Hello,

For next Halloween we want a pumpkin spider for the front porch: a free-standing figure whose body and head are carved pumpkins, on eight black legs, with a flickering flame glow inside. Our shops will sell it as an animatronic, but the figure itself stands still. What comes alive is the light, and it has to show in the face and through cuts across the back, with a porch lamp on. The pose should look as if the spider is about to walk.

We expect to sell 20,000 a year at a middle price. Standing, it should take no more than 850 mm across, 700 mm front to back and 450 mm in height, and weigh at most 5 kg. Buyers put it together at home and take it apart again for storage, so the legs must go on and come off by hand, each in its right place without a manual. Porches are uneven and people bump into things: any one foot should survive an upward push of 20 N.

The flame should start on a noise, on a visitor 2 m in front, or from our foot pad, which closes a contact on a 3.5 mm plug. It also needs a timer mode, 6 hours on and 18 off. Power is 6 V, from household AA cells that last 20 hours of light, or from our 6 V, 2 A adapter with a 5.5 x 2.1 mm plug, centre positive. Children must not reach the cells without a tool. It stands outdoors for a season and will catch some blown rain. Nobody will hose it down.

Our maker is a plastics moulder that specialises in seasonal figures. Its moulds open in two halves, without moving cores, and assembly is bench work with hand tools.

Please send us a design we can tool from.

Regards,
Seasonal buying

---

**What the brief asks of the structure**

At 4.54 kg each of eight feet carries 4.54 × 9.81 / 8 = 5.6 N. The feet stand about 0.3 m from their roots, so a root holds roughly 1.5 N m all season, the leg's own weight taken off, and twice that if only four feet touch. The 20 N push governs: the longest lever is about 0.33 m, which makes 6.6 N m. I size every leg root for 7 N m.

**1. A hub carries the legs, not the pumpkin**

Sockets in the pumpkin shell would save two mouldings. But a hollow shell this size is blown, and its wall varies from about 2.5 to 7 mm, so it can't hold a fit. A plug held by one 3 mm wall would also turn 7 N m into 7000 / 3 = 2,300 N.

So a black ABS hub in two injection-moulded halves sits under the belly. Each plug passes the outer wall and an inner one 25 mm in. With about 22 mm between the bearing places, the force falls to some 320 N. That force tries to part the halves, so a screw in a ribbed boss stands on each side of every socket, ten in all.

**2. Eight legs, each one hollow piece**

Jointed legs would pack smaller, but they add sixteen joints that must hold the load and can be set wrongly. I blow each leg in black HDPE, 3.5 mm thick, in one piece with its plug. Knee and ankle are sculpted grooves.

The plug is an oval of 34 x 24 mm, 37 mm long. Its section modulus is about 1,950 mm³, so 7 N m gives 3.6 MPa, which is low for HDPE and leaves room for creep.

Four different legs a side give the walking pose. They sweep sideways, so left and right can't share a mould. That costs eight leg moulds, the largest tooling choice here.

**3. Legs that find their own sockets**

Screws would need a tool at home. Instead two springy posts snap 0.6 mm into a groove in each plug. Their 45° flanks let it out again at a pull that I estimate at 10 N.

A key on the plug's rear flank stands 5, 3.8, 2.6 or 1.4 mm proud and reaches 5.5, 7, 8.5 or 10 mm down. Of any two keys one is prouder and the other deeper, both by more than the 0.4 mm of play, so a leg enters only its own socket.

**4. Two pumpkins, two mould directions**

Body and head in one blowing would save a joint. But the cuts across the back need a mould that opens up and down, and the face needs one that opens forward. They are therefore two orange PVC blowings, drawn 3 mm thick.

- The abdomen is about 342 mm wide, 261 mm high and 414 mm long, with thirty ribs. It parts on its widest rib, and the furrows near there are eased.
- The head is about 196 mm wide and 210 mm high. Its front mould half draws 22° below level.
- Teeth would be undercuts, so eight fangs and three small teeth are injection moulded in ivory PVC and cemented into drilled conical seats.

**5. Joining to walls of unknown thickness**

Ten blind rivets with folding legs, grip 4 to 12 mm, hold hub and neck collar to the abdomen. A 3 mm flange on up to 7 mm of wall makes 10 mm, which is within their grip. They are set from outside, since no hand gets in.

The head turns 20° onto a white ABS collar. Its rim is faced to 2.4 mm, so the lugs bear on a machined thickness. Three pawls then lock it for good.

**6. Bringing the flame to its windows**

One lamp in the body would be over 300 mm from the mouth, behind the neck. A second lamp in the head is about 100 mm away, so I use two alike.

The body lamp stands on a column 128 mm high, moulded with the upper hub. From its face to the middle slash is about 107 mm. On the belly it would be 235 mm, and the light there would fall to about a fifth. Each lamp is a 48 mm board under a frosted PP cap. Its green and yellow LEDs aren't in the model yet.

Slashes, eyes and mouth are closed with 0.5 mm green PVC film, glued on 3 mm ledges.

**7. Supply and triggers**

Four AA cells give 6 V. At 0.7 W they deliver 0.12 A when fresh and about 0.1 A over their life, so 20 hours takes 0.1 × 20 = 2 Ah. In timer mode, three 18-hour pauses at the electronics' 5 mA add 0.27 Ah. That is near the limit of an alkaline AA.

The adapter's socket disconnects the cells, so they are never charged. A slide switch chooses off, sensors or timer. The microphone listens through a 4 mm hole in the hub's floor. The motion sensor looks out of the open mouth, 147 mm above the floor.

**8. Rain gets in and must get out**

Seals on eight removable legs would not last, so water is led out:
- A 5 mm drain lies under each plug, and three more drain the hub's middle.
- Dams 8 mm high guard the windows in the battery bay's side.
- The abdomen has two drains behind the hub, and the head has one under the chin.
- Leads leave the lamp column at least 118 mm above the belly, out of reach of standing water.

**Making**

- Abdomen, head, legs: blow moulded. Windows are routed with a 6 mm cutter, and round holes and tooth seats are drilled in a jig.
- Hub halves, battery door, collar, diffusers, teeth: injection moulded with a straight pull. The hub splits on the plug axes, so every socket is open to the mould.
- Liners and lenses: die cut.
- Battery contacts: stamped in nickel-plated phosphor bronze.
- Boards: FR4, etched and reflowed.
- Bought: rivets, 24 tapping screws, cells, sockets, switch, microphone, motion sensor, plugs and headers.

**Cables**

Two cores run from the cells, four to each lamp and three to the motion sensor, all 26 AWG. Lamp and sensor leads have slack in the hub, so that it can be opened and unplugged. The legs carry no wire.

**Assembly and service**

1. Glue the liners into the slashes.
2. Rivet the collar to the neck and screw on the head lamp.
3. Fit lenses, sensor and teeth to the head, thread its leads, and turn it on until it locks.
4. Screw the body lamp to the upper hub, thread the leads, and rivet the hub to the belly.
5. Fit contacts and control board to the lower hub, plug in the leads, and close it with ten screws.
6. The buyer fits cells and door, then pushes in the legs.

Ten screws open the hub for repair. Neither lamp can be reached afterwards, since the hub is riveted to the belly and the head locks for good.

**Check against the brief**

- Size: met, about 767 x 631 x 400 mm against 850 x 700 x 450 mm.
- Mass: 4.54 kg against 5 kg as drawn, with even 3 mm shells, but not shown as blown. Their shot weights have to be fixed before release.
- 20 N at any foot: to be tested. The legs have ample margin, at 3.6 MPa against some 25 for HDPE. The hub's walls are the weak spot, at an estimated 27 MPa under 7 N m, against some 40 for ABS. Notches and weld lines must be worked out first, and the walls thickened if they take up the rest.
- Legs by hand, each in its place: keys met; pull-off force to be tested.
- 20 hours: to be tested, with little in reserve. The controller must sleep through the pauses.
- Visitor at 2 m: to be tested. The sensor's range is 3 m, but the lips hide part of the view, most of all close up.
- Noise, foot pad and timer: provided for; to be tested with the controller and its program, which are still to be added.
- Glow under a porch lamp: to be tested.
- Adapter and foot pad plugs: open. They fit if their grips are thinner than 11 mm and 10 mm, since both sockets lie behind the hub's face. Seasonal buying has to tell us both sizes.
- Cells behind a tool: met, by the door's screw.
- Blown rain: to be tested. It drains but isn't sealed.
- Sun and frost for a season: not shown. The plastics' grades have to be chosen for both.
- Two-part moulds and bench assembly: met.
- Middle price: not costed. Eight leg moulds and the hand-set teeth weigh most.

design.py (build123d, millimetres) builds the pieces and their assembly, and ends with product, the parts list, where each made piece names the folder of its shop programs. Its other words: bodies: what moves as one, the first standing still; joins: how the copies of a body hold; joints: a tree, each at 0 in the pose drawn; holds_by: the pair that keeps a setting, or hand, or load; cables: drawn only; order: each copy with the way it comes from, and how far; show: about six seconds of the product at work; yearly: how many are made in a year; spec: the ratings, loads, sizes and flows of such a product; turn: leaves its place by turning. Part 1 of 2:

FILE: design.py
import math
from bisect import bisect
from functools import cache
from itertools import accumulate, pairwise
from operator import mul

from build123d import *


# ---------------------------------------------------------------- where the main parts stand; the face looks toward -y, the left side is +x
SOCKET_Z = 117  # axes of the leg plugs, and the split of the hub
BELLY_Z = 139  # the abdomen's flat belly on the hub
NECK_Y, NECK_Z = -118, 213  # middle of the flat faces on which head and abdomen meet
SHELL_WALL = 3  # of abdomen and head. As blown it runs from 2.5 at the girth to 7 at neck and belly, which the joints allow for; here it is even
GLUE = 0.05

# ---------------------------------------------------------------- legs: x out along the plug, y up, z to the side
LEG_WALL = 3.5
LEG_FULLNESS = 2.25  # 2 is an ellipse
TIP_LENGTH = 9
KNEE_ROW, ANKLE_ROW = 6, 13
KNEE_CREASE, ANKLE_CREASE, CREASE_WIDTH = 2.6, 2.2, 3
INNER_CREASE = 0.85  # the share of a crease that the inner face follows
LEG_SWEEP = [(6, 64), (15, 78), (-2, -30), (-6, -23)]  # z of the knee and of the tip
# rows from root to tip: x, y, slope, depth, width
LEG_ROWS = [
    [(0, 0, 0, 42, 40), (22, 7, 26, 50, 48), (46, 33, 42, 45, 46), (72, 67, 47, 42, 43), (97, 96, 38, 47, 48), (116, 116, 21, 57, 57), (128, 121, 4, 52, 51),
     (140, 117, -13, 51, 52), (160, 103, -31, 41, 44), (191, 77, -40, 39, 42), (219, 50, -40, 48, 47), (241, 30, -45, 62, 59), (253, 20, -51, 58, 60), (259, 11, -56, 47, 48),
     (265, 0, -60, 50, 48), (276, -25, -67, 41, 40), (290, -61, -69, 31, 28), (301, -95, -69, 22, 19), (309, -121, -69, 17, 16)],
    [(0, 0, 0, 42, 40), (22, 8, 24, 49, 48), (48, 32, 38, 45, 46), (82, 60, 42, 38, 40), (111, 85, 35, 43, 45), (130, 105, 21, 55, 55), (142, 111, 6, 51, 49),
     (153, 109, -8, 51, 50), (171, 102, -23, 40, 43), (202, 86, -30, 38, 43), (229, 67, -30, 46, 51), (250, 52, -37, 59, 63), (261, 44, -46, 54, 60), (268, 37, -53, 45, 51),
     (275, 26, -59, 50, 57), (288, 1, -69, 43, 49), (301, -36, -72, 30, 35), (310, -74, -72, 21, 24), (316, -107, -72, 18, 19)],
    [(0, 0, 0, 42, 40), (25, 6, 22, 49, 48), (52, 31, 37, 46, 46), (86, 63, 42, 43, 43), (116, 90, 34, 47, 47), (136, 112, 19, 54, 53), (149, 117, 3, 49, 47),
     (160, 114, -13, 50, 49), (176, 101, -30, 40, 42), (199, 80, -39, 37, 40), (224, 61, -39, 42, 43), (243, 46, -45, 53, 55), (253, 37, -54, 53, 54), (258, 29, -60, 48, 49),
     (262, 17, -67, 52, 53), (269, -11, -77, 41, 44), (275, -51, -81, 27, 30), (281, -88, -81, 21, 22), (284, -118, -81, 16, 17)],
    [(0, 0, 0, 40, 40), (30, -2, 14, 47, 48), (62, 17, 28, 45, 46), (100, 42, 31, 40, 43), (133, 64, 24, 46, 47), (155, 80, 10, 54, 53), (169, 85, -4, 44, 44),
     (179, 82, -18, 45, 46), (193, 73, -34, 37, 39), (213, 55, -42, 35, 38), (232, 37, -42, 46, 46), (245, 23, -47, 61, 60), (252, 13, -54, 57, 58), (257, 6, -59, 47, 49),
     (260, -5, -65, 49, 52), (266, -27, -75, 41, 44), (273, -59, -79, 27, 30), (278, -89, -79, 20, 22), (281, -113, -79, 16, 18)],
]

# ---------------------------------------------------------------- abdomen: z from its belly
ABDOMEN_NOSE = -140  # where the egg would close, in front of the neck face
# rows from neck to tail: y, half width, top, bottom
ABDOMEN_ROWS = [(-116, 66, 139, 10), (-85, 100, 174, 2), (-30, 143, 218, -11), (40, 165, 249, -16), (115, 171, 261, -21), (185, 154, 246, -17),
                (245, 109, 210, 10), (283, 56, 160, 54), (296, 0, 106, 106)]
# furrows between the ribs, on each side: degrees from the spine, depth, degrees that it wanders
FURROWS = [(0, 2.2, 0), (11, 2.8, 1), (22, 3, -1.5), (33, 2.6, 1), (45, 2.6, -1), (57, 3.2, 2), (70, 4.4, -1.5), (83, 4.2, 1), (97, 4.2, -1),
           (109, 4.6, 1.5), (121, 4.4, -1), (133, 4, 1.5), (145, 3.4, -1), (157, 3, 1), (169, 2.6, -1), (180, 2.4, 0)]
FURROW_ROUND, FURROW_RUN_OUT, FURROW_GATHER = 2.5, 40, 0.5  # they are deeper by this share where they gather at the tail
ABDOMEN_PARTING, PARTING_BAND = 90, 32  # the mould opens up and down, clear of the slashes, and parts on the widest rib; the furrows within this band of it are eased
# each slash has a round floor: its tilt, the y and z of its axis, its radius, and rows of angle, front edge and rear edge
SLASHES = [
    (31, 70, 62, 177, [(-37, -52, -60), (-32, -39, -32), (-28, -29, -15), (-23, -15, 0), (-19, -10, 13), (-15, -3, 21), (-8, 3, 26), (0, 8, 35), (9, 8, 36), (14, 8, 30), (18, 7, 27), (24, 8, 15), (32, 9, -3)]),
    (13, 99, 60, 189, [(-42, -29, -38), (-37, -18, -12), (-33, -9, 2), (-26, 2, 25), (-20, 6, 24), (-14, 7, 36), (-7, 6, 34), (0, 5, 34), (9, -1, 27), (14, -4, 26), (19, -9, 15), (27, -22, -4), (36, -41, -49)]),
    (-17, 103, 72, 182, [(-50, -20, -31), (-45, -19, -6), (-40, -16, 8), (-33, -12, 17), (-26, -10, 29), (-19, -9, 24), (-10, -9, 29), (0, -8, 24), (11, -9, 22), (17, -8, 15), (23, -10, 17), (33, -15, 4), (46, -21, -30)]),
]
SLASH_GATHER, SLASH_THINNING = 1.13, 0.18  # of the wall: it gathers round a slash, and is stretched over its floor
SLASH_FLARE, SLASH_KEEL, SLASH_FILLET = 35, 1.5, 3
LEDGE = 3  # left round each window to glue on
ROUTER_D = 6
LENS_T, LENS_PLAY = 0.5, 0.3  # liners and lenses

# ---------------------------------------------------------------- head: from the middle of its flat back
HEAD_MIDDLE, HEAD_DROOP = (0, -67, -36), 35
# rows from chin to crown: z, half width, front, back, fullness of the face
HEAD_ROWS = [(-136, 0, -120, -120, 2.2), (-130, 28, -138, -93, 2.3), (-118, 41, -140, -78, 2.5), (-103, 50, -132, -59, 2.6), (-86, 66, -126, -34, 2.1),
             (-68, 82, -126, -9, 1.8), (-52, 92, -131, 10, 2), (-36, 97, -138, 22, 2.3), (-16, 98, -138, 30, 2.2), (4, 95, -135, 32, 2.3),
             (24, 88, -119, 31, 2.5), (42, 75, -107, 26, 2.3), (58, 54, -90, 14, 2.2), (69, 31, -69, -9, 2.1), (74, 0, -42, -42, 2)]
# swellings and hollows on each side: half width, then points of degrees from the throat, degrees round from the top, and height
HEAD_FORMS = [
    (14, [(57, 0, 6), (61, 16, 8), (75, 30, 7), (90, 36, 4), (104, 45, 2)]),  # brow
    (12, [(38, 0, 4), (39, 31, 3), (45, 53, 6), (58, 66, 8), (72, 80, 5), (89, 91, 0)]),  # cheek
    (9, [(24, 90, -2), (35, 83, -5), (50, 85, -8), (67, 91, -7), (83, 95, -2)]),  # cleft of the mouth
    (3.5, [(54, 78, -3), (61, 65, -4.5), (66, 58, -2.5)]),  # lip
    (3.5, [(44, 72, -3), (52, 58, -4.5), (58, 51, -2.5)]),  # lip
    (3.5, [(33, 56, -1), (39, 42, -2.5), (45, 34, -1.5)]),  # lip
    (8, [(13, 180, 0), (15, 150, 2), (20, 128, 4), (22, 108, 2)]),  # lower lip
    (4.5, [(46, 0, -2.5), (43, 21, -2), (45, 40, -1)]),  # nose
    (4, [(11, 180, -0.7), (16, 180, -1.3), (24, 180, -1)]),  # cleft of the chin
    (4, [(14, 136, -1.5), (19, 142, -2.5), (25, 146, -1.5)]),  # beside the chin
]
# wrinkles on each side: depth, where it starts and ends, and its degrees round from the top at each station (degrees from the throat)
WRINKLE_STATIONS = (9, 40, 55, 70, 85, 100, 115, 130, 145, 166)
WRINKLES = [
    (4.5, 39, 160, (0, 0, 0, 0, 0, 0, 0, 0, 0, 0)),
    (4.5, 40, 128, (10, 10, 10, 9, 9, 9, 7, 5, 5, 8)),
    (5, 42, 156, (20, 20, 20, 18, 20, 19, 14, 11, 11, 16)),
    (4, 50, 162, (30, 30, 30, 28, 29, 28, 23, 20, 20, 25)),
    (3.5, 100, 162, (40, 39, 38, 35, 35, 34, 32, 30, 30, 36)),
    (3.5, 82, 160, (50, 47, 45, 43, 42, 42, 42, 41, 43, 49)),
    (4.5, 66, 158, (60, 57, 58, 63, 59, 55, 53, 52, 56, 63)),
    (4.5, 78, 154, (70, 66, 67, 72, 70, 67, 65, 64, 69, 77)),
    (4, 78, 150, (80, 75, 76, 82, 82, 81, 78, 77, 82, 91)),
    (3.5, 24, 146, (92, 84, 86, 92, 93, 92, 89, 90, 96, 105)),
    (2.5, 24, 142, (125, 116, 110, 106, 104, 103, 101, 105, 111, 119)),
    (2, 30, 136, (148, 143, 131, 124, 119, 117, 118, 123, 128, 134)),
    (2.5, 32, 132, (161, 158, 151, 144, 139, 138, 140, 144, 146, 149)),
    (3, 32, 130, (171, 170, 168, 166, 165, 165, 166, 166, 165, 165)),
    (4, 2, 40, (180, 180, 180, 180, 180, 180, 180, 180, 180, 180)),
]
WRINKLE_RUN_OUT = 36
HEAD_PULL = 22  # the front half of the mould draws so far below the level
PARTING_STATION, PARTING_EASE = 105, 0.35  # the wrinkles are shallower by this share where they cross the parting
EYE = Plane((52, -117, -8), x_dir=(5, 3.3, 0), z_dir=(3.3, -5, 1.1))  # floor of the left socket
EYE_OUTLINE = [(15, 22), (-39, -6), (-22, -14), (-10, -17), (3, -15), (12, -6), (16, 7)]
MOUTH = Plane((0, -108, -78), x_dir=(1, 0, 0), z_dir=(0, -1, 0))  # floor of the throat
MOUTH_OUTLINE = [(-9, 30), (-19, 21), (-23, -4), (-23, -24), (23, -24), (23, -4), (19, 21), (9, 30)]
SOCKET_FLARE, SOCKET_CORNER = 12, 6
SOCKET_WALLS, SOCKET_GATHER = (0.95, 0.9, 0.9, 0.95), 0.16  # of the wall: it is stretched over a socket's floor, and gathers at its steep sides

# teeth of the left side, moulded apart and cemented on drilled seats: the middle of the seat's rim, and a point that it aims at. The front ones lean forward, so that a drill passes the other lip
UPPER_FANGS = [((75, -96, -51), (83, -100, -74)), ((57, -112, -54), (62, -118, -81)), ((35, -124, -55), (37, -132, -80))]
FANGS = [*UPPER_FANGS, ((16, -127.5, -110.5), (17, -137, -84))]
TEETH = [((0, -133, -42.2), (0, -137, -59)), ((5, -130.5, -112), (5, -135, -99))]
FANG, TOOTH = (12, 8, 24), (8, 5.5, 14)  # seat, hole for the peg, length of the cone
GUM_R, GUM_H = 11, 0.5  # the skin is drawn flat round the seat of an upper fang, so far above its rim
TOOTH_WALL, TOOTH_ROOT, SEAT_CONE, SEAT_ENTRY = 1.4, 6, 118, 5  # the seat is a drill's point, cut from so far above it
GATE_FLAT = 0.4  # on a tooth's rim, so that the gate's stub clears the seat
BLOW_HOLE, BLOW_HOLE_D = Pos(0, -97, -130) * Rot(X=HEAD_PULL), 10  # under the chin, where it also drains
# the motion sensor, a passive infrared probe in its sleeve, looks forward from high in the throat, on a tab of its floor
SENSOR_SPOT, SENSOR_TAB, SENSOR_PLAY = (0, 12), 17, 0.1
SENSOR_D, SENSOR_L, SENSOR_FLANGE, SENSOR_LENS_D, SENSOR_PITCH = 10.5, 16, (13, 1.2), 9, 2

# ---------------------------------------------------------------- leg plugs and their sockets
# x and y of the socket in the left side of the hub, its heading, and the leg's lean about its plug
SOCKETS = [(60, -52, -42, 12), (82, -10, -12, -1), (86, 38, 8, -13), (75, 85, 24, -10)]
PLUG_HIGH, PLUG_WIDE = 34, 24
PLUG_PROFILE = [(0, 0), (27, 0), (30.5, 1.5), (32, 0), (33, 0), (37, 1.8)]  # depth in the socket, and what it is thinner by: a groove to snap in, and a lead-in
PLUG_LONG = PLUG_PROFILE[-1][0]
# a key on the rear flank of each plug, under the hub's split, lets it into its own socket only: how far down it reaches, and how proud it stands
KEYS = [(5.5, 5), (7, 3.8), (8.5, 2.6), (10, 1.4)]
KEY_L, KEY_DRAFT, KEY_PLAY = 8, 15, 0.4

# ---------------------------------------------------------------- screws: ISO 7049 ST2.9
SCREW_D, SCREW_PASS, SCREW_CORE = 2.9, 3.5, 2.4
SCREW_HEAD_D, SCREW_HEAD_H = 5.5, 2.4
SHORT_SCREW, LONG_SCREW = 6.5, 13
BOSS_D, BOSS_DRAFT, ROOT_FILLET = 7, 0.6, 0.8

# ---------------------------------------------------------------- the two flanges of the abdomen, belly and neck
OPENING_D, RIVET_R, RIVET_ANGLE = 60, 40, 50
RIVET_X, RIVET_Y = RIVET_R * math.cos(math.radians(RIVET_ANGLE)), RIVET_R * math.sin(math.radians(RIVET_ANGLE))
RIVETS = [(i * RIVET_X, j * RIVET_Y) for i in (1, -1) for j in (1, -1)]
RIVET_D, RIVET_HEAD, RIVET_LEGS, RIVET_TAIL = 4.8, (9.8, 1.8), (17, 3.6, 1.6), 7  # as set: its three legs fold onto whatever wall the blowing left
RIVET_HOLE, RIVET_PASS, FLANGE_T = 5.1, 5.5, 3  # in the shell; in the flanges of hub and collar, and their thickness
BELLY_Y = 66
BELLY_RIVETS = [*RIVETS, (RIVET_X, -90), (-RIVET_X, -90)]  # the last two tie down the hub's front
DRAIN_D, DRAINS = 5, [(0, 150), (0, 180)]
BELLY = Plane((0, BELLY_Y, 0))  # in the abdomen, z inward
NECK = Plane((0, NECK_Y, NECK_Z - BELLY_Z), x_dir=(1, 0, 0), z_dir=(0, 1, 0))
PILOT_PLAY, PILOT_WALL, PILOT_H = 0.4, 1.8, 5  # what enters the openings

# ---------------------------------------------------------------- neck collar and its bayonet: z forward from the abdomen
COLLAR_D, COLLAR_PLAY, COLLAR_WALL, COLLAR_DRAFT = 96, 0.3, 2, 3.5
LAND_D, LAND_T = 112, 2.4  # the head's rim is faced from the inside, so that the lugs bear on a machined thickness
LUG_D, LUG_T, LUG_ANGLES, LUG_TURN = 14, 3, (60, 120, 205, 335), 20
LUG_Z, LUG_RAMP = LAND_T - 0.04, 0.9  # a ramp under each lug draws the head tight
NOTCH_W, NOTCH_R, NOTCH_PLAY = 4, 49.6, 0.2  # the milled notches in the head's rim, and the middle of their round ends
STOP_ANGLE, STOP_R = 300, 48.3  # a nub that meets the end of its slot when the head stands upright
PAWL_ANGLES, PAWL_BARB = (15, 170, 270), 1.2  # square pawls that then fall into their notches, and lock the head for good
TONGUE_ARC, TONGUE_END, TONGUE_SLOT = 20, 4, 2  # the springy piece of rim under each pawl: degrees to its root and to its slit
HEAD_BACK = Plane.XZ  # in the head, z inward

# ---------------------------------------------------------------- hub: z from its split
HUB_FRONT, HUB_REAR, HUB_CORNER, HUB_DRAFT = -70, 118, 12, 3
HUB_TOP, HUB_BOTTOM = BELLY_Z - SOCKET_Z, -24
HUB_TOP_EDGE, HUB_BOTTOM_EDGE = 4, 6
HUB_WALL = FLANGE_T
LIP_W, LIP_H, LIP_PLAY = 1.3, 1.5, 0.25
PLUG_PLAY, SHOULDER_PLAY = 0.25, 0.1
PLUG_SEAT = 0.2  # the outer port lies so much low and the inner so much high, so that a loaded leg has no play to take up
LINTEL_W, LINTEL_DEPTH, LINTEL_Z = 26, 5.5, 12  # thickens the upper wall where a plug bears on it
CRADLE_DEPTH, CRADLE_T = 25, 2.3  # the inner wall that carries the plugs' ends
# the posts that snap into a plug's groove: depth in the socket, and distance from the plug's side. Their 45 degree flanks let a pull of about 10 N take the leg off for storage
POST_BARB = 0.6
POST_OUTLINE = [(28.9, -POST_BARB), (31.2, -POST_BARB), (33, 1.2), (33, 2), (29.5, 2), (28.9, 1.4)]
# a screw on each side of every socket, in a rib from the outer wall to the inner: x, y and the rib's heading
HUB_RIBS = [(36, -58, -42), (64, -26.5, -27), (73, 14, -2), (68.5, 61, 16), (53.5, 99, 24)]
HUB_SCREWS = [(side * x, y) for side in (1, -1) for x, y, _ in HUB_RIBS]
RIB_T, RIB_INWARD, CRADLE_END = 2.4, 11.2, 23
WELL_D, WELL_WALL, WELL_TOP = 6.6, 1.8, 5
REAR_PORTS_W = 42
# rain that runs in along a leg leaves by a drain under its plug, so far in; three more drain the middle, and dams keep it out of the battery bay
PLUG_DRAIN, HUB_DRAINS, DAM_H = 13, [(0, -48), (0, 49), (0, 104)], 8

# ---------------------------------------------------------------- battery bay for four IEC LR6 (AA) cells
CELL_D, CELL_L, CELL_PITCH = 14.3, 50.3, 14.8
CELL_XS = [CELL_PITCH * (k - 1.5) for k in range(4)]
CELL_Z, BAY_Y, BAY_WALL, BAY_DRAFT = -14.5, 8, 2, 3
BAY_W, BAY_L, BAY_ROOF = 4 * CELL_PITCH + 1.2, CELL_L + 9.3, CELL_Z + CELL_PITCH / 2  # at its mouth
DOOR_T, DOOR_LEDGE, DOOR_PLAY, DOOR_SCREW_X, DOOR_EAR_D, NAIL_GAP = 2, 1.5, 0.25, -39.5, 11, 1.5
TAB_W, TAB_L, TAB_T, TAB_YS, TAB_LEDGE = 10, 3, 1.5, (-17, 17), 2.4
CONTACT_T, CONTACT_BEND, CONTACT_Z = 0.4, 1.2, 1
FINGER_W, FINGER_LEAN, FINGER_LEAD, FINGER_TIP = 7, 3, 38, 4.5
FINGER_PRELOAD = 7  # degrees that a finger stands further into the bay than the cell lets it: 2 to 4 N
FOOT_FRONT, FOOT_BACK, TAG_L, TAG_HOLE = 6.3, 4, 4, 1.5  # from the screw to the cell's end, and the other way
# x of each contact's screw, and its end of the bay: 1 is the rear
BRIDGES = [(-CELL_PITCH, 1), (0, -1), (CELL_PITCH, 1)]
TERMINALS = [(CELL_XS[0], -1), (CELL_XS[3], -1)]

# ---------------------------------------------------------------- control board: from the middle of its underside
BOARD_T, BOARD_CORNER = 1.6, 2
CONTROL_W, CONTROL_L, CONTROL_Y = 64, 60, 84
CONTROL_SCREWS = [(x, y) for x in (-27, 27) for y in (-25, 22.5)]
CONTROL_HOLE = 3.2
DC_SIZE, DC_AXIS, DC_FRONT, DC_MOUTH, DC_DEEP, DC_PIN = (9, 14.5, 11), 6.5, 13.7, 6.4, 9.5, 2  # for a 5.5 x 2.1 barrel plug, centre plus
DC_TABS = [(0, 0, 0), (0, -6, 0), (4.7, -3, 90)]  # pin, sleeve, switch
JACK_SIZE, JACK_NOSE_D, JACK_NOSE_L, JACK_BORE = (6.1, 12.1, 5), 5, 2, 3.6  # PJ-320A, for a 3.5 mm jack plug
JACK_TAGS = [(2.3, 11.3), (-2.3, 3.2), (-2.3, 6.2), (-2.3, 10.2)]  # sleeve, second ring, first ring, tip; from above with the nose away, the three are on the right
JACK_PEGS, JACK_PEG_HOLE, JACK_PLUG_D = [(0, 1.6), (0, 8.6)], 1.2, 10  # the last is the room for the plug's grip
SWITCH_SIZE, SWITCH_LEVER, SWITCH_STEP = (12.6, 4.4, 4.4), (2, 6, 1.5), 2
SWITCH_PINS, SWITCH_LEGS = (-4, -2, 2, 4), (-6.1, 6.1)
MIC_D, MIC_H, MIC_PITCH, MIC_HOLE = 6, 5.2, 2.54, 4
PH_PITCH, PH_OFFSET, PH_HIGH, PH_PLUG_TOP, PH_GRIP = 2, 0.55, 6, 8, 0.04  # JST PH
CONTROL_Z = -DC_AXIS - BOARD_T  # puts the power socket on the hub's split
DC_AT = Location((-14, CONTROL_L / 2 + 0.5 - DC_FRONT, BOARD_T), 180)
SWITCH_AT = Location((1, CONTROL_L / 2 - 2.5, BOARD_T), 180)
JACK_AT = Location((15, CONTROL_L / 2, BOARD_T), 180)
MIC_AT = Location((24, 8, 0), (180, 0, 0))
HEADER_Y = -23.5
HEADERS = {"battery": (-18, 2), "motion sensor": (-8.5, 3), "body lamp": (3.5, 4), "head lamp": (16, 4)}  # x and ways

# ---------------------------------------------------------------- the two flame lamps: alike, each on a hollow pedestal that faces it to its windows
BODY_PEDESTAL, HEAD_PEDESTAL, PEDESTAL_WALL, PEDESTAL_DRAFT = 128, 36, 2.4, 2.5
LEAD_HOLE_D, LEAD_WINDOW = 12, (12, 10)  # in the deck, and in the side under it; a plug passes both
LAMP_D, LAMP_SCREWS, LAMP_BOSS_H = 48, [(15, 0), (-15, 0)], 11
LAMP_PADS, LAMP_PAD_HOLE = [(2.54 * (k - 1.5), 0) for k in range(4)], 1
DIFFUSER_H, DIFFUSER_WALL, DIFFUSER_DRAFT, DIFFUSER_EDGE = 12, 1.2, 2, 2.5


# ================================================================ places
def mirror_x(vector):
    return Vector(-vector.X, vector.Y, vector.Z)


def leg_plane(number, side=1):
    """Where a leg stands: side 1 is the left, -1 the right."""
    x, y, heading, lean = SOCKETS[number]
    plane = Plane(Pos(x, y, SOCKET_Z) * Rot(Z=heading) * Rot(X=90 - lean))
    return plane if side > 0 else Plane(mirror_x(plane.origin), x_dir=mirror_x(plane.x_dir), z_dir=-mirror_x(plane.z_dir))


def socket_planes():
    """The eight sockets in the hub: z out along the plug, y up."""
    return [Plane((side * x, y, 0), x_dir=(-math.sin(turn), side * math.cos(turn), 0), z_dir=(side * math.cos(turn), math.sin(turn), 0))
            for side in (1, -1) for x, y, turn in ((x, y, math.radians(heading)) for x, y, heading, _ in SOCKETS)]


def contact_place(x, end):
    return Location((x, BAY_Y + end * (CELL_L / 2 - FOOT_FRONT), CONTACT_Z), 90 - 90 * end)


def on_control(place):
    """Where something on the control board lies in the hub."""
    return (Pos(0, CONTROL_Y, CONTROL_Z) * place).position


# ================================================================ sculpting
RIB_LINES = (0, 0.03, 0.14, 0.3, 0.5, 0.7, 0.86, 0.97)  # across a rib, from one furrow to the next
ROUND_RIB_LINES = (0, 0.05, 0.13, 0.28, 0.5, 0.72, 0.87, 0.95)


def dot(a, b):
    return sum(map(mul, a, b))


def toward(a, b, share):
    return tuple(u + (v - u) * share for u, v in zip(a, b))


def ease(d, width):
    """0 below 0 and d above, with the corner rounded over the width to each side."""
    return 0 if d < -width else d if d > width else (d + width) ** 2 / (4 * width)


def curve(knots, rows):
    """A smooth curve through the rows: a function that gives a row for any value between the knots."""
    steps = [b - a for a, b in pairwise(knots)]
    rates = [[(v - u) / h for u, v in zip(a, b)] for (a, b), h in zip(pairwise(rows), steps)]
    slopes = [rates[0], *([(p * k + q * h) / (h + k) for p, q in zip(a, b)] for (a, b), (h, k) in zip(pairwise(rates), pairwise(steps))), rates[-1]]

    def at(s):
        k = min(max(bisect(knots, s) - 1, 0), len(steps) - 1)
        t, h = (s - knots[k]) / steps[k], steps[k]
        weights = (1 + 2 * t) * (1 - t) ** 2, t * (1 - t) ** 2 * h, t * t * (3 - 2 * t), t * t * (t - 1) * h
        return [dot(weights, column) for column in zip(rows[k], slopes[k], rows[k + 1], slopes[k + 1])]
    return at


def ribbed(surface, centre, furrows, run_out, rounded=0, parting=None):
    """A ring of points round a ribbed body. The furrows of its left half are (angle from the top, depth), sharp or rounded over a width to each side.
    They run out where the ribs get narrow: none is deeper than its ribs' width squared over run_out. Near a parting they run out sooner, and the flank that faces it rises gently."""
    near = lambda at: math.exp(-((at - parting) / PARTING_BAND) ** 2) if parting else 0
    steep = lambda at, beyond: 4 - 3 * near(at) if parting and (beyond - at) * (at - parting) > 0 else 4
    gaps = [math.dist(surface(a), surface(b)) for (a, _), (b, _) in pairwise(furrows)]
    depths = [deep / math.hypot(1, deep * run_out * (1 + 2 * near(at)) / (a * b)) for (at, deep), (a, b) in zip(furrows, pairwise([gaps[0], *gaps, gaps[-1]]))]
    flank = lambda u, soft, power: (1 - (math.hypot(u, soft) - soft) / (math.hypot(1, soft) - soft)) ** power
    spots = [(a + (b - a) * u, p * flank(u, rounded / gap, steep(a, b)) + q * flank(1 - u, rounded / gap, steep(b, a)))
             for ((a, _), (b, _)), (p, q), gap in zip(pairwise(furrows), pairwise(depths), gaps) for u in (ROUND_RIB_LINES if rounded else RIB_LINES)]
    points = [(surface(angle), sunk) for angle, sunk in [*spots, (furrows[-1][0], depths[-1])]]
    half = [toward(point, centre, sunk / math.dist(point, centre)) for point, sunk in points]
    return half + [(-x, y, z) for x, y, z in half[-2:0:-1]]


def inset(rings, wall):
    """The rings moved square to the skin that they span: toward its inside, if they run clockwise along it."""
    rings, moved = [[Vector(point) for point in ring] for ring in rings], []
    heading = lambda *points: sum(((b - a).normalized() for a, b in pairwise(points)), Vector())
    for i, ring in enumerate(rings):
        moved.append([])
        for j, line in enumerate(zip(*rings[max(i - 1, 0):i + 2])):
            across = heading(ring[j - 1], ring[j], ring[(j + 1) % len(ring)])
            moved[-1].append(tuple(ring[j] + heading(*line).cross(across).normalized() * wall))
    return moved


def skin(rings, lines_a_face=1, creases=()):
    """A solid through closed rings of points, with flat ends. Each face spans so many of its lengthwise lines, and ends at the rings named as creases."""
    rings, ends = [[Vector(point) for point in ring] for ring in rings], []
    for ring in (rings[0], rings[-1]):
        middle = sum(ring, Vector()) / len(ring)
        normal = sum(((a - middle).cross(b - middle) for a, b in pairwise(ring + ring[:1])), Vector()).normalized()
        ring[:] = [point - normal * (point - middle).dot(normal) for point in ring]
        ends.append(ring)
    spans = list(pairwise([0, *creases, len(rings) - 1]))
    lines = [Wire([Edge.make_spline(line[a:b + 1], parameters=list(range(b - a + 1))) for a, b in spans]) for line in zip(*rings)]
    lines.append(lines[0])
    sides = [Shell.make_loft(lines[k:k + lines_a_face + 1], ruled=lines_a_face == 1) for k in range(0, len(lines) - 1, lines_a_face)]

    def rim(side, a, b):
        return min(side.edges(), key=lambda edge: (edge @ 0 + edge @ 1 - a - b).length)
    caps = [Face(Wire([rim(side, *corners) for side, corners in zip(sides, pairwise(ring[::lines_a_face] + ring[:1]))])) for ring in ends]
    return Solid(Shell([face for side in sides for face in side.faces()] + caps)).fix()


def hollow(body, room, plane, d):
    """The wall between a body and its room, with a round opening in the flat face that lies on the plane."""
    rims = [Edge.make_circle(d / 2, plane.offset(z)) for z in (0, SHELL_WALL)]
    faces = [Face.extrude(rims[0], plane.z_dir * SHELL_WALL)]
    for solid, rim in zip((body, room), rims):
        flat, *others = solid.faces().sort_by(Axis(plane.origin, plane.z_dir))
        faces += [Face(flat.outer_wire(), [Wire(rim)]), *others]
    return Solid(Shell(faces)).fix()


# ================================================================ legs
def leg_sweep(number, x):
    """How far the leg's middle lies to the side at x: the parting line of its mould."""
    (knee, tip), knee_x, tip_x = LEG_SWEEP[number], LEG_ROWS[number][KNEE_ROW][0], LEG_ROWS[number][-1][0]
    thigh = knee / (knee_x - 35)
    return thigh * ease(x - 35, 20) + ((tip - knee) / (tip_x - knee_x) - thigh) * ease(x - knee_x, 40)


def leg_ring(number, x, y, slope, depth, width):
    ring = []
    for turn in (math.tau * k / 24 for k in range(24)):
        full = (abs(math.cos(turn)) ** LEG_FULLNESS + abs(math.sin(turn)) ** LEG_FULLNESS) ** (-1 / LEG_FULLNESS)
        up, across = depth / 2 * full * math.cos(turn), width / 2 * full * math.sin(turn)
        out = x - up * math.sin(math.radians(slope))
        ring.append((out, y + up * math.cos(math.radians(slope)), leg_sweep(number, out) + across))
    return ring


@cache
def leg_rings(number, creased=1.0):
    """The rings of a left leg, and which of them are its creases. The round tip is drawn out until it stands on the floor."""
    rows = LEG_ROWS[number]
    run = [0, *accumulate(math.dist(a[:2], b[:2]) for a, b in pairwise(rows))]
    row_at, stations = curve(run, rows), [0]
    for a, b, count in ((0, run[KNEE_ROW], 22), (run[KNEE_ROW], run[ANKLE_ROW], 24), (run[ANKLE_ROW], run[-1], 19)):
        stations += [a + (b - a) * (k / count - 0.93 * math.sin(math.tau * k / count) / math.tau) for k in range(1, count + 1)]
    sections, creases = [row_at(s) for s in stations[:-3] + stations[-1:]], {22: KNEE_CREASE, 46: ANKLE_CREASE}
    x, y, slope, depth, width = sections[-1]
    way = math.cos(math.radians(slope)), math.sin(math.radians(slope))

    def tip(length):
        return [leg_ring(number, x + way[0] * length * math.sin(t), y + way[1] * length * math.sin(t), slope, depth * math.cos(t), width * math.cos(t))
                for t in (0.3, 0.6, 0.85, 1.1, 1.3, 1.45)]
    length, plane = TIP_LENGTH, leg_plane(number)
    for _ in range(4):
        length += min(plane.from_local_coords(point).Z for ring in tip(length) for point in ring)
    smooth, rings = [leg_ring(number, *section) for section in sections], []
    for ring in smooth:
        centre = toward(ring[0], ring[12], 0.5)
        sunk = [sum(creased * deep * math.exp(-math.dist(point, smooth[k][j]) / CREASE_WIDTH) for k, deep in creases.items()) for j, point in enumerate(ring)]
        rings.append([toward(point, centre, by / math.dist(point, centre)) for point, by in zip(ring, sunk)])
    return rings + tip(length), tuple(creases)


def plug(number, profile):
    """The oval plug, upright in the hub whatever the leg's lean."""
    with BuildPart() as part:
        for depth, thinner in profile:
            with BuildSketch(Plane.YZ.offset(-depth)):
                SlotOverall(PLUG_HIGH - 2 * thinner, PLUG_WIDE - 2 * thinner, rotation=SOCKETS[number][3])
        loft(ruled=True)
    return part.part


def key_plane(number):
    """Across the plug at its shoulder: x to the rear, y up."""
    return Plane(Rot(X=SOCKETS[number][3]) * Rot(Y=90))


def key_flank(number, play=0):
    """The outer and the lower side of a plug's key, from above: to the rear, and up."""
    (down, proud), slope = KEYS[number], math.tan(math.radians(KEY_DRAFT))
    out = PLUG_WIDE / 2 + proud + play
    return [(out, -KEY_PLAY - proud * slope), (out, -down - play), (PLUG_WIDE / 2 - 3, -down - play - (proud + 3) * slope)]


def plug_key(number):
    with BuildPart() as key:
        with BuildSketch(key_plane(number)):
            Polygon((PLUG_WIDE / 2 - 3, -KEY_PLAY), (PLUG_WIDE / 2, -KEY_PLAY), *key_flank(number), align=None)
        extrude(amount=KEY_L, dir=(-1, 0, 0))
    return key.part


def key_groove(number):
    """What the key leaves in the plug's bore. It rises from the bore at the key's end, and flares where the plug opens into the leg."""
    (down, proud), bore_side = KEYS[number], PLUG_WIDE / 2 - LEG_WALL
    deep, low = min(proud, 0.32 * down), -3 - 0.57 * down
    stations = [(0.3 - KEY_L, -deep), (LEG_WALL - KEY_L, 0), (0, 0), (LEG_WALL / 2, 0.2 + proud / 7), (0.8 * LEG_WALL, 1 + proud / 2.5), (LEG_WALL + 0.1, LEG_WALL + proud / 3)]
    with BuildPart() as groove:
        for x, out in stations:
            with BuildSketch(key_plane(number).offset(x)):
                side = bore_side + out
                Polygon((bore_side - 4, 3), (side, -proud / 8), (side + deep, -1.7 - 0.85 * deep), (side + deep, low + 0.5 + 0.7 * deep), (side, low), (bore_side - 4, -down - 2), align=None)
        loft(ruled=True)
    return groove.part


def plug_bore():
    """The profile of the room in the plug: one wall inside the plug's own, and rounded where it opens into the leg."""
    outside = [toward(a, b, k / 40) for a, b in pairwise(PLUG_PROFILE) for k in range(41)]
    depths = [-LEG_WALL * f for f in (1, 0.87, 0.5, 0)] + [26, 29, 30.5, 32, 33.2, 35.5, PLUG_LONG]
    return [(at, max(thinner + math.sqrt(LEG_WALL**2 - (at - depth) ** 2) for depth, thinner in outside if abs(at - depth) <= LEG_WALL)) for at in depths]


@cache
def leg_body(number):
    rings, creases = leg_rings(number)
    with BuildPart() as body:
        add(skin(rings, 12, creases))
        add(plug(number, PLUG_PROFILE))
        add(plug_key(number))
    return body.part


@cache
def make_leg(number, side=1):
    with BuildPart() as leg:
        if side > 0:
            add(leg_body(number))
            add(skin(inset(leg_rings(number, INNER_CREASE)[0], LEG_WALL), 12).split(Plane.YZ.offset(LEG_WALL)), mode=Mode.SUBTRACT)
            add(plug(number, plug_bore()), mode=Mode.SUBTRACT)
            add(key_groove(number), mode=Mode.SUBTRACT)
        else:
            add(mirror(make_leg(number), about=Plane.XY, mode=Mode.PRIVATE))
    return leg.part


# ================================================================ abdomen
@cache
def abdomen_rings():
    tail = ABDOMEN_ROWS[-1][0]
    middle, half = (tail + ABDOMEN_NOSE) / 2, (tail - ABDOMEN_NOSE) / 2
    knots = [math.acos((middle - row[0]) / half) for row in ABDOMEN_ROWS]
    row_at, rings = curve(knots, [row[1:] for row in ABDOMEN_ROWS]), []
    for t in (0.35 + 2.76 * (1 - (1 - k / 31) ** 1.2) for k in range(32)):
        (wide, top, bottom), y = row_at(t), middle - half * math.cos(t)
        surface = lambda angle: (wide * math.sin(math.radians(angle)), y, (top + bottom + (top - bottom) * math.cos(math.radians(angle))) / 2)
        furrows = [(at + wander * math.sin(4 * t), deep * (1 + 0.25 * math.sin(5 * t + 2 * at) + FURROW_GATHER * (t / math.pi) ** 6)) for at, deep, wander in FURROWS]
        rings.append(ribbed(surface, (0, middle + 0.6 * (y - middle), (top + bottom) / 2), furrows, FURROW_RUN_OUT, FURROW_ROUND, ABDOMEN_PARTING))
    return rings


def slash_plane(number):
    """x across the back, y along the floor's axis, z through the middle of the slash."""
    tilt, y, z = SLASHES[number][:3]
    return Plane(Pos(0, y, z) * Rot(X=tilt))


def slash_rows(number):
    """Angle, front edge and rear edge of the slash's floor, in fine steps."""
    angles = [row[0] for row in SLASHES[number][4]]
    row_at = curve(angles, SLASHES[number][4])
    return [row_at(angles[0] + (angles[-1] - angles[0]) * k / 48) for k in range(49)]


def on_slash(angle, y, radius):
    return radius * math.sin(math.radians(angle)), y, radius * math.cos(math.radians(angle))


def slash_recess(number, wall=0):
    """The bevelled recess that the mould sinks into the back, or with a wall, the ridge that it raises inside. At the tips its floor runs up into a keel."""
    radius, slope, rings = SLASHES[number][3] + wall * SLASH_THINNING, math.tan(math.radians(SLASH_FLARE)), []
    side = [(SLASH_FILLET * math.sin(t), SLASH_FILLET * (1 - math.cos(t))) for t in (math.radians(90 - SLASH_FLARE) * k / 3 for k in range(4))]
    side += [(side[-1][0] + (up - side[-1][1]) * slope, up) for up in (20, 21)]
    for angle, front, rear in slash_rows(number):
        rise = ease((SLASH_KEEL + front - rear) / 2, SLASH_KEEL / 2) / slope
        rings.append([on_slash(angle, edge + way * (out + rise * slope), radius + rise + up) for edge, way in ((front, -1), (rear, 1)) for out, up in side[::way]])
    return slash_plane(number) * skin([ring[1:-1] for ring in (inset(rings, -wall * SLASH_GATHER) if wall else rings)])


def slash_window(number):
    """The window in the floor of a slash, as the router sees it from above."""
    plane, radius = slash_plane(number), SLASHES[number][3]
    rows = [(angle, front + LEDGE, rear - LEDGE) for angle, front, rear in slash_rows(number) if rear - front > 2 * LEDGE + ROUTER_D + 3]
    with BuildSketch() as window:
        with BuildLine():
            front, rear = [Spline(*[tuple(plane.from_local_coords(on_slash(row[0], row[edge], radius)))[:2] for row in rows]) for edge in (1, 2)]
            Line(front @ 0, rear @ 0)
            Line(front @ 1, rear @ 1)
        make_face()
        fillet(window.vertices(), ROUTER_D / 2 + 0.1)
    return window.face()


@cache
def abdomen_body(wall=0):
    """The abdomen's outer body, or with a wall, the room in it."""
    with BuildPart() as body:
        add(skin(inset(abdomen_rings(), wall)) if wall else skin(abdomen_rings(), len(RIB_LINES)))
        split(bisect_by=Plane.XZ.offset(-NECK_Y - wall), keep=Keep.BOTTOM)
        split(bisect_by=Plane.XY.offset(wall))
        add([slash_recess(number, wall) for number in range(len(SLASHES))], mode=Mode.SUBTRACT)
    return body.part


@cache
def make_abdomen():
    windows = [slash_window(number) for number in range(len(SLASHES))]
    with BuildPart() as abdomen:
        add(hollow(abdomen_body(), abdomen_body(SHELL_WALL), NECK, OPENING_D))
        for flange, rivets in ((BELLY, BELLY_RIVETS), (NECK, RIVETS)):
            with BuildSketch(flange.offset(-1)):
                with Locations(*rivets):
                    Circle(RIVET_HOLE / 2)
        with BuildSketch(Plane.XY.offset(-1)):
            with Locations((0, BELLY_Y)):
                Circle(OPENING_D / 2)
            with Locations(*DRAINS):
                Circle(DRAIN_D / 2)
        extrude(amount=SHELL_WALL + 2, mode=Mode.SUBTRACT)
        with BuildSketch(Plane.XY.offset(165)):
            add(windows)
        extrude(amount=100, dir=(0, 0, 1), mode=Mode.SUBTRACT)
    return abdomen.part


def liner_rows(number):
    return [(angle, front + LENS_PLAY, rear - LENS_PLAY) for angle, front, rear in slash_rows(number) if rear - front > 4]


def make_liner(number):
    """Green film, cut to the floor of a slash and curved to it."""
    under, over = SLASHES[number][3] + GLUE, SLASHES[number][3] + GLUE + LENS_T
    with BuildPart() as liner:
        add(skin([[on_slash(angle, *corner) for corner in ((front, under), (front, over), (rear, over), (rear, under))] for angle, front, rear in liner_rows(number)]))
    return liner.part


# ================================================================ head
@cache
def head_rings():
    chin, crown = HEAD_ROWS[0][0], HEAD_ROWS[-1][0]
    rise = lambda z: math.acos((chin + crown - 2 * z) / (crown - chin))
    row_at = curve([rise(row[0]) for row in HEAD_ROWS], [row[1:] for row in HEAD_ROWS])
    droop = math.radians(HEAD_DROOP)
    throat, up = (0, -math.cos(droop), -math.sin(droop)), (0, -math.sin(droop), math.cos(droop))

    def inside(x, y, z):
        if not chin < z < crown:
            return False
        wide, front, back, full = row_at(rise(z))
        y = (2 * y - front - back) / (back - front)
        full = 2 + (full - 2) * (1 - math.tanh(3 * y)) / 2
        return abs(x / wide) ** full + abs(y) ** full < 1

    def skull(t, turn):
        """The point of the smooth skull so many degrees from the throat, and round from the top."""
        t, turn = math.radians(t), math.radians(turn)
        way = [math.cos(t) * a + math.sin(t) * (math.cos(turn) * u + math.sin(turn) * s) for a, u, s in zip(throat, up, (1, 0, 0))]
        near, far = ([c + r * w for c, w in zip(HEAD_MIDDLE, way)] for r in (30, 150))
        for _ in range(20):
            point = toward(near, far, 0.5)
            near, far = (point, far) if inside(*point) else (near, point)
        return point

    dabs = []
    for width, points in HEAD_FORMS:
        run = [0, *accumulate(math.dist(skull(*a[:2]), skull(*b[:2])) for a, b in pairwise(points))]
        count = math.ceil(1.5 * run[-1] / width)
        for t, turn, height in map(curve(run, points), (run[-1] * (k + 0.5) / count for k in range(count))):
            dabs += [(skull(t, side * turn), width, height * run[-1] / count / width / math.sqrt(math.pi)) for side in (1, -1)]

    def face(t, turn):
        point = skull(t, turn)
        relief = sum(height * math.exp(-(math.dist(point, at) / width) ** 2) for at, width, height in dabs)
        return toward(HEAD_MIDDLE, point, 1 + relief / math.dist(HEAD_MIDDLE, point))

    gums = [(Vector(at), (Vector(aim) - Vector(at)).normalized()) for at, aim in UPPER_FANGS]

    def gummed(x, y, z):
        point = Vector(abs(x), y, z)
        for at, way in gums:
            point -= way * ((point - at).dot(way) - GUM_H) * math.exp(-((point - at).length / GUM_R) ** 4)
        return math.copysign(point.X, x), point.Y, point.Z

    turns_at, first, last = curve(WRINKLE_STATIONS, list(zip(*(wrinkle[3] for wrinkle in WRINKLES)))), WRINKLE_STATIONS[0], WRINKLE_STATIONS[-1]
    fade = lambda degrees: math.sin(math.radians(6 * min(max(degrees, 0), 15))) ** 2
    rings = []
    for t in (first + (last - first) * (0.6 * k / 59 + 0.4 * (k / 59) ** 2.5) for k in range(60)):
        eased = 1 - PARTING_EASE * math.exp(-((t - PARTING_STATION) / 22) ** 2)
        furrows = [(turn, deep * eased * fade(t - start) * fade(end - t)) for turn, (deep, start, end, _) in zip(turns_at(t), WRINKLES)]
        rings.append([gummed(*point) for point in ribbed(lambda turn: face(t, turn), HEAD_MIDDLE, furrows, WRINKLE_RUN_OUT)])
    return rings


def socket_floor(outline, smaller=0):
    with BuildSketch() as floor:
        Polygon(*outline, align=None)
        fillet(floor.vertices(), SOCKET_CORNER)
        offset(amount=-smaller)
    return floor.face()


def socket(plane, outline, wall=0):
    """The pocket of an eye or the mouth, or with a wall, the boss that it raises inside. Its sides flare more where the mould, which draws forward and down, needs it."""
    rim, pull, deep, profiles = socket_floor(outline).outer_wire(), plane.to_local_coords(plane.origin + Vector(0, -1, 0).rotate(Axis.X, HEAD_PULL)), 36, []
    for k in range(48):
        out = (rim % (k / 48)).cross(Vector(0, 0, 1))
        more = 0.8 * ease(math.degrees(math.atan(out.dot(pull) / pull.Z)) - SOCKET_FLARE + 3, 12)
        flare = math.radians(SOCKET_FLARE + more)
        climb, turns = out * math.tan(flare) + Vector(0, 0, 1), [(math.pi / 2 - flare) * j / 3 for j in range(4)]
        edge = [rim @ (k / 48) + (out * math.sin(t) - Vector(0, 0, math.cos(t))) * wall * share for t, share in zip(turns, SOCKET_WALLS)]
        side = [edge[-1] + climb * (up - edge[-1].Z) + out * wall * SOCKET_GATHER * (1 - out.Y**6 * (0.2 if out.Y > 0 else 1.05)) for up in (4.5, deep)]
        profiles.append(edge + side if wall else [edge[0], side[-1]])
    rims = [Wire(Edge.make_spline(list(points), periodic=True, parameters=list(range(49)))) for points in zip(*profiles)]
    return plane * Solid.make_loft(rims, ruled=True)


@cache
def head_body(wall=0):
    """The head's outer body, or with a wall, the room in it."""
    eye = socket(EYE, EYE_OUTLINE, wall)
    with BuildPart() as body:
        add(skin(inset(head_rings(), wall)) if wall else skin(head_rings(), len(RIB_LINES)))
        split(bisect_by=Plane.XZ.offset(wall))
        add([eye, eye.mirror(Plane.YZ), socket(MOUTH, MOUTH_OUTLINE, wall)], mode=Mode.SUBTRACT)
    return body.part


def tooth_planes(teeth):
    """Where the teeth of both sides stand in the head: z toward the tip."""
    both = [(Vector(side * a[0], *a[1:]), Vector(side * b[0], *b[1:])) for a, b in teeth for side in ((1, -1) if a[0] else (1,))]
    return [Plane(a, x_dir=(b - a).cross(Vector(0, 1, 0)), z_dir=b - a) for a, b in both]


def face_window(plane, outline):
    """The window in the floor of a socket, as the router sees it from the front: in x and z."""
    with BuildSketch() as window:
        Polygon(*[(point.X, point.Z) for point in map(plane.from_local_coords, outline)], align=None)
        offset(amount=-LEDGE, kind=Kind.INTERSECTION)
        fillet(window.vertices(), ROUTER_D / 2 + 0.5)
    return window.face()


def sensor_seat():
    """The middle of the motion sensor's hole, on the floor of the throat."""
    return MOUTH.shift_origin(MOUTH.from_local_coords(SENSOR_SPOT))


def mouth_window():
    """The sensor's tab hangs into it."""
    whole, seat = face_window(MOUTH, MOUTH_OUTLINE), sensor_seat().origin
    with BuildSketch() as window:
        add(whole)
        with Locations((seat.X, seat.Z + SENSOR_TAB)):
            SlotCenterToCenter(2 * SENSOR_TAB, SENSOR_TAB, rotation=90, mode=Mode.SUBTRACT)
        offset(amount=-ROUTER_D / 2 - 0.2)
        offset(amount=ROUTER_D / 2 + 0.2)
    return window.face()


def rim_spots(angles, turned=0, radius=COLLAR_D / 2):
    return [(radius * math.cos(math.radians(angle + turned)), radius * math.sin(math.radians(angle + turned))) for angle in angles]


def rim_notches():
    """For the collar's lugs to pass, for its pawls to fall into, and the slot in which its stop runs."""
    with BuildSketch() as notches:
        with Locations(*rim_spots(LUG_ANGLES, LUG_TURN)):
            Circle(LUG_D / 2 + 1)
        with Locations(*[Rot(Z=angle) * Pos(NOTCH_R - NOTCH_W / 2, 0) for angle in PAWL_ANGLES]):
            SlotCenterToCenter(NOTCH_W, NOTCH_W)
        SlotArc(Edge.make_circle(STOP_R, start_angle=STOP_ANGLE, end_angle=STOP_ANGLE + LUG_TURN), NOTCH_W)
    return notches.sketch


@cache
def make_head():
    eye, mouth, notches = face_window(EYE, EYE_OUTLINE), mouth_window(), rim_notches()
    seats = [plane * tooth_seat(*size) for teeth, size in ((FANGS, FANG), (TEETH, TOOTH)) for plane in tooth_planes(teeth)]
    with BuildPart() as head:
        add(hollow(head_body(), head_body(SHELL_WALL), HEAD_BACK, COLLAR_D))
        with BuildSketch(HEAD_BACK.offset(LAND_T)):
            Circle(LAND_D / 2)
        extrude(amount=SHELL_WALL, mode=Mode.SUBTRACT)
        with BuildSketch(HEAD_BACK.offset(-1)):
            add(notches)
        extrude(amount=SHELL_WALL + 1.5, dir=HEAD_BACK.z_dir, mode=Mode.SUBTRACT)
        with BuildSketch(HEAD_BACK.offset(102)):
            add([eye, eye.mirror(Plane.YZ), mouth])
        extrude(amount=45, dir=HEAD_BACK.z_dir, mode=Mode.SUBTRACT)
        with BuildSketch(sensor_seat().offset(1)):
            Circle(SENSOR_D / 2 + SENSOR_PLAY)
        extrude(amount=-SHELL_WALL - 2, mode=Mode.SUBTRACT)
        add(seats, mode=Mode.SUBTRACT)
        with Locations(BLOW_HOLE):
            Cylinder(BLOW_HOLE_D / 2, 14, mode=Mode.SUBTRACT)
    return head.part

# ================================================================ teeth and lenses
def seat_drop(radius):
    """How far a drill's point runs ahead over this much of its radius."""
    return radius / math.tan(math.radians(SEAT_CONE / 2))


def tooth_seat(seat, hole, _):
    """The conical seat and the hole that are drilled for a tooth."""
    with BuildPart() as cut:
        with BuildSketch(Plane.XZ):
            Polygon((0, SEAT_ENTRY), (0, -TOOTH_ROOT - 1), (hole / 2, -TOOTH_ROOT - 1), (hole / 2, -seat_drop((seat - hole) / 2)), (seat / 2, 0), (seat / 2, SEAT_ENTRY), align=None)
        revolve()
    return cut.part


def tooth_cone(r, z, length):
    """The pointed part of a tooth, from the height z where its radius is r."""
    tip, point = 1.1, z + length - 1.1
    with BuildPart() as cone:
        with BuildSketch(Plane.XZ):
            with BuildLine():
                Polyline((r, z), (0, z), (0, point + tip))
                ThreePointArc((0, point + tip), (0.6 * tip, point + 0.8 * tip), (0.92 * tip, point + 0.39 * tip))
                ThreePointArc((0.92 * tip, point + 0.39 * tip), (0.62 * r + 0.38 * tip, (z + point) / 2), (r, z))
            make_face()
        revolve()
    return cone.part


def tooth_rim(seat, *_):
    """Radius and height of a tooth's widest edge."""
    return seat / 2 - 2 * GLUE, -seat_drop(2 * GLUE)


def make_tooth(size):
    """Its conical shoulder centres it and sets its depth and lean; the peg passes the wall."""
    (_, hole, length), (r, z) = size, tooth_rim(*size)
    peg = hole / 2 - GLUE
    with BuildPart() as tooth:
        with BuildSketch(Plane.XZ):
            Polygon((0, z), (0, -TOOTH_ROOT), (peg - 0.4, -TOOTH_ROOT), (peg - GLUE, 0.6 - TOOTH_ROOT), (peg, z - seat_drop(r - peg)), (r, z), align=None)
        revolve()
        add(tooth_cone(r, z, length))
        with BuildSketch(Plane.XZ):
            Polygon((0, -TOOTH_ROOT), (peg - TOOTH_WALL, -TOOTH_ROOT), (peg - TOOTH_WALL - 0.2, length / 3), (0.6, 0.6 * length), (0, 0.6 * length), align=None)
        revolve(mode=Mode.SUBTRACT)
        split(bisect_by=Plane.YZ.offset(r - GATE_FLAT), keep=Keep.BOTTOM)
    return tooth.part


def make_lens(outline, sensor=False):
    with BuildPart() as lens:
        extrude(socket_floor(outline, LENS_PLAY), amount=LENS_T, dir=(0, 0, 1))
        if sensor:
            with Locations(SENSOR_SPOT):
                Hole(SENSOR_D / 2 + SENSOR_PLAY + LENS_PLAY)
    return lens.part


# ================================================================ bosses, pedestals and collar
def boss(x, y, foot, top, d=BOSS_D):
    """A drafted round from its foot to its top, where it is d across. It may hang down."""
    high = abs(top - foot)
    return Solid.make_cone(d / 2 + high * math.tan(math.radians(BOSS_DRAFT)), d / 2, high, Plane((x, y, foot), z_dir=(0, 0, top - foot)))


def stud(x, y, foot, top, d=BOSS_D):
    """A screw boss that is rounded into the wall at its foot."""
    high = abs(top - foot)
    root = d / 2 + high * math.tan(math.radians(BOSS_DRAFT))
    with BuildPart() as part:
        with BuildSketch(Plane.XZ):
            with BuildLine():
                Polyline((root + ROOT_FILLET, 0), (0, 0), (0, high), (d / 2, high), (root, ROOT_FILLET))
                RadiusArc((root, ROOT_FILLET), (root + ROOT_FILLET, 0), -1.2 * ROOT_FILLET)
            make_face()
        revolve()
    return Plane((x, y, foot), z_dir=(0, 0, top - foot)) * part.part


def bore(x, y, start, end, d):
    return Solid.make_cylinder(d / 2, abs(end - start), Plane((x, y, start), z_dir=(0, 0, end - start)))


def screw_core(x, y, mouth, end):
    """The drafted hole in which a screw cuts its thread."""
    return boss(x, y, mouth, end, SCREW_CORE - 2 * abs(end - mouth) * math.tan(math.radians(BOSS_DRAFT)))


def pedestal_radius(z):
    return OPENING_D / 2 - PILOT_PLAY - z * math.tan(math.radians(PEDESTAL_DRAFT))


def pedestal(high):
    """The column under a lamp, as a solid. On the hub it also centres the abdomen, and keeps out the rain that gets into it."""
    return Solid.make_cone(pedestal_radius(0), pedestal_radius(high), high)


def pedestal_room(high):
    """The way for the leads: through the flange and up to the deck, round the lamp's screw bosses."""
    deck = high - PEDESTAL_WALL
    with BuildPart() as room:
        add(Solid.make_cone(pedestal_radius(-FLANGE_T) - PEDESTAL_WALL, pedestal_radius(deck) - PEDESTAL_WALL, deck + FLANGE_T, Plane.XY.offset(-FLANGE_T)))
        fillet(room.edges().sort_by(Axis.Z)[-1], ROOT_FILLET)
        add([stud(x, y, deck, high - LAMP_BOSS_H) for x, y in LAMP_SCREWS], mode=Mode.SUBTRACT)
    return room.part


def pedestal_holes(high):
    """For the lamp's screws and its lead, and the window by which the other leads leave."""
    wide, tall = LEAD_WINDOW
    with BuildPart() as holes:
        add([screw_core(x, y, high, high - LAMP_BOSS_H) for x, y in LAMP_SCREWS])
        add(bore(0, 0, high - PEDESTAL_WALL, high, LEAD_HOLE_D))
        with BuildSketch(Plane((0, -pedestal_radius(high), high - tall))):
            Rectangle(wide, 4 * PEDESTAL_WALL)
        extrude(amount=tall, taper=-3)
    return holes.part


def pilot_ring():
    """The ring that centres the collar in the abdomen's neck."""
    outer = pedestal_radius(0)
    with BuildPart() as ring:
        with BuildSketch(Plane.XZ):
            Polygon((outer, 0), (outer - 0.1, 0.5 - PILOT_H), (outer - 0.6, -PILOT_H), (outer - PILOT_WALL + 0.1, -PILOT_H), (outer - PILOT_WALL, 0), align=None)
        revolve()
    return ring.part


def collar_pawl():
    """Its flanks are square, and its top leads the head's rim over it."""
    wide, root = NOTCH_W - 2 * NOTCH_PLAY, COLLAR_D / 2 - COLLAR_PLAY - 1
    with BuildPart() as pawl:
        for z, barb, narrower in ((0, PAWL_BARB - 0.05, 0.06), (LUG_Z, PAWL_BARB, 0), (LUG_Z + LUG_T, -COLLAR_PLAY - 0.3, 0.2)):
            with BuildSketch(Plane((root, 0, z))):
                Rectangle(COLLAR_D / 2 + barb - root, wide - narrower, align=(Align.MIN, Align.CENTER))
        loft(ruled=True)
    return pawl.part


def lug_ramps():
    """The wedges that are taken off under the lugs, on the side from which the head's rim comes."""
    with BuildPart() as ramps:
        with BuildSketch(*[Plane.YZ.rotated((0, 0, angle)).offset(COLLAR_D / 2 - 2) for angle in LUG_ANGLES]):
            Polygon((0, LUG_Z), (-LUG_D / 2 - 0.5, LUG_Z + LUG_RAMP), (-LUG_D / 2 - 0.7, LUG_Z), align=None)
        extrude(amount=LUG_D / 2 + 3)
        Cylinder(COLLAR_D / 2 - COLLAR_PLAY, 4 * LUG_T, mode=Mode.SUBTRACT)
    return ramps.part


def tongue_slit():
    """Frees a tongue from the collar's floor, and its end from the rim."""
    inner = COLLAR_D / 2 - COLLAR_PLAY - COLLAR_WALL
    with BuildPart() as slit:
        with BuildSketch():
            SlotArc(Edge.make_circle(inner + 0.1 - TONGUE_SLOT / 2, start_angle=1 - TONGUE_ARC, end_angle=TONGUE_END), TONGUE_SLOT)
        extrude(amount=LUG_Z + LUG_T, taper=-1)
        with BuildSketch(Plane.XY.rotated((0, 0, TONGUE_END))):
            with Locations((inner + 1, 0)):
                Rectangle(2 * COLLAR_WALL, TONGUE_SLOT - 0.4)
        extrude(amount=LUG_Z + LUG_T, taper=-1)
    return slit.part


def collar_body():
    """The collar up to its lugs, without hollow or holes."""
    pawl, rim = collar_pawl(), COLLAR_D / 2 - COLLAR_PLAY
    with BuildPart() as body:
        add(Solid.make_cone(rim - LUG_Z * math.tan(math.radians(COLLAR_DRAFT)), rim, LUG_Z))
        add([Rot(Z=angle) * pawl for angle in PAWL_ANGLES])
        add([boss(x, y, LUG_Z, 0, NOTCH_W - 2 * NOTCH_PLAY) for x, y in rim_spots([STOP_ANGLE], radius=STOP_R)])
        add(pilot_ring())
    return body.part


def make_neck_collar():
    body, slit, rim = collar_body(), tongue_slit(), COLLAR_D / 2 - COLLAR_PLAY
    cuts = [lug_ramps(), pedestal_room(HEAD_PEDESTAL), pedestal_holes(HEAD_PEDESTAL)]
    with BuildPart() as collar:
        add(body)
        with BuildSketch(Plane.XY.offset(LUG_Z)):
            Circle(rim)
            with Locations(*rim_spots(LUG_ANGLES)):
                Circle(LUG_D / 2)
        extrude(amount=LUG_T, taper=3)
        add(boss(0, 0, LUG_Z + LUG_T, FLANGE_T, 2 * (rim - COLLAR_WALL)), mode=Mode.SUBTRACT)
        add(pedestal(HEAD_PEDESTAL))
        fillet(collar.edges().filter_by_position(Axis.Z, FLANGE_T - 0.1, FLANGE_T + 0.1), ROOT_FILLET / 2)
        add([Rot(Z=angle) * slit for angle in PAWL_ANGLES], mode=Mode.SUBTRACT)
        add([bore(x, y, 0, FLANGE_T, RIVET_PASS) for x, y in RIVETS], mode=Mode.SUBTRACT)
        add(cuts, mode=Mode.SUBTRACT)
    return collar.part


# ================================================================ hub
def hub_corners(inside):
    """The corners of the hub's left side from front to rear, so far inside its outline. Each socket has a facet square to its plug."""
    facets = [(0, HUB_FRONT, -90), *(row[:3] for row in SOCKETS), (0, HUB_REAR, 90)]
    lines = [(math.cos(turn), math.sin(turn), x * math.cos(turn) + y * math.sin(turn) - inside - SHOULDER_PLAY) for x, y, turn in ((x, y, math.radians(h)) for x, y, h in facets)]
    return [((c * e - f * b) / (a * e - d * b), (a * f - d * c) / (a * e - d * b)) for (a, b, c), (d, e, f) in pairwise(lines)]


def hub_outline(inside=0):
    left = hub_corners(inside)
    with BuildSketch() as outline:
        Polygon(*left, *[(-x, y) for x, y in left[::-1]], align=None)
        fillet(outline.vertices(), HUB_CORNER - inside)
    return outline.face()


@cache
def hub_body(way, wall=0):
    """The upper (1) or the lower (-1) half as a solid, or with a wall, the room in it."""
    high, edge = (HUB_TOP, HUB_TOP_EDGE) if way > 0 else (-HUB_BOTTOM, HUB_BOTTOM_EDGE)
    outline = hub_outline(wall)
    with BuildPart() as body:
        extrude(outline, amount=high - wall, taper=HUB_DRAFT)
        fillet(body.edges().group_by(Axis.Z)[-1], edge - wall)
        if way < 0:
            mirror(about=Plane.XY, mode=Mode.REPLACE)
    return body.part
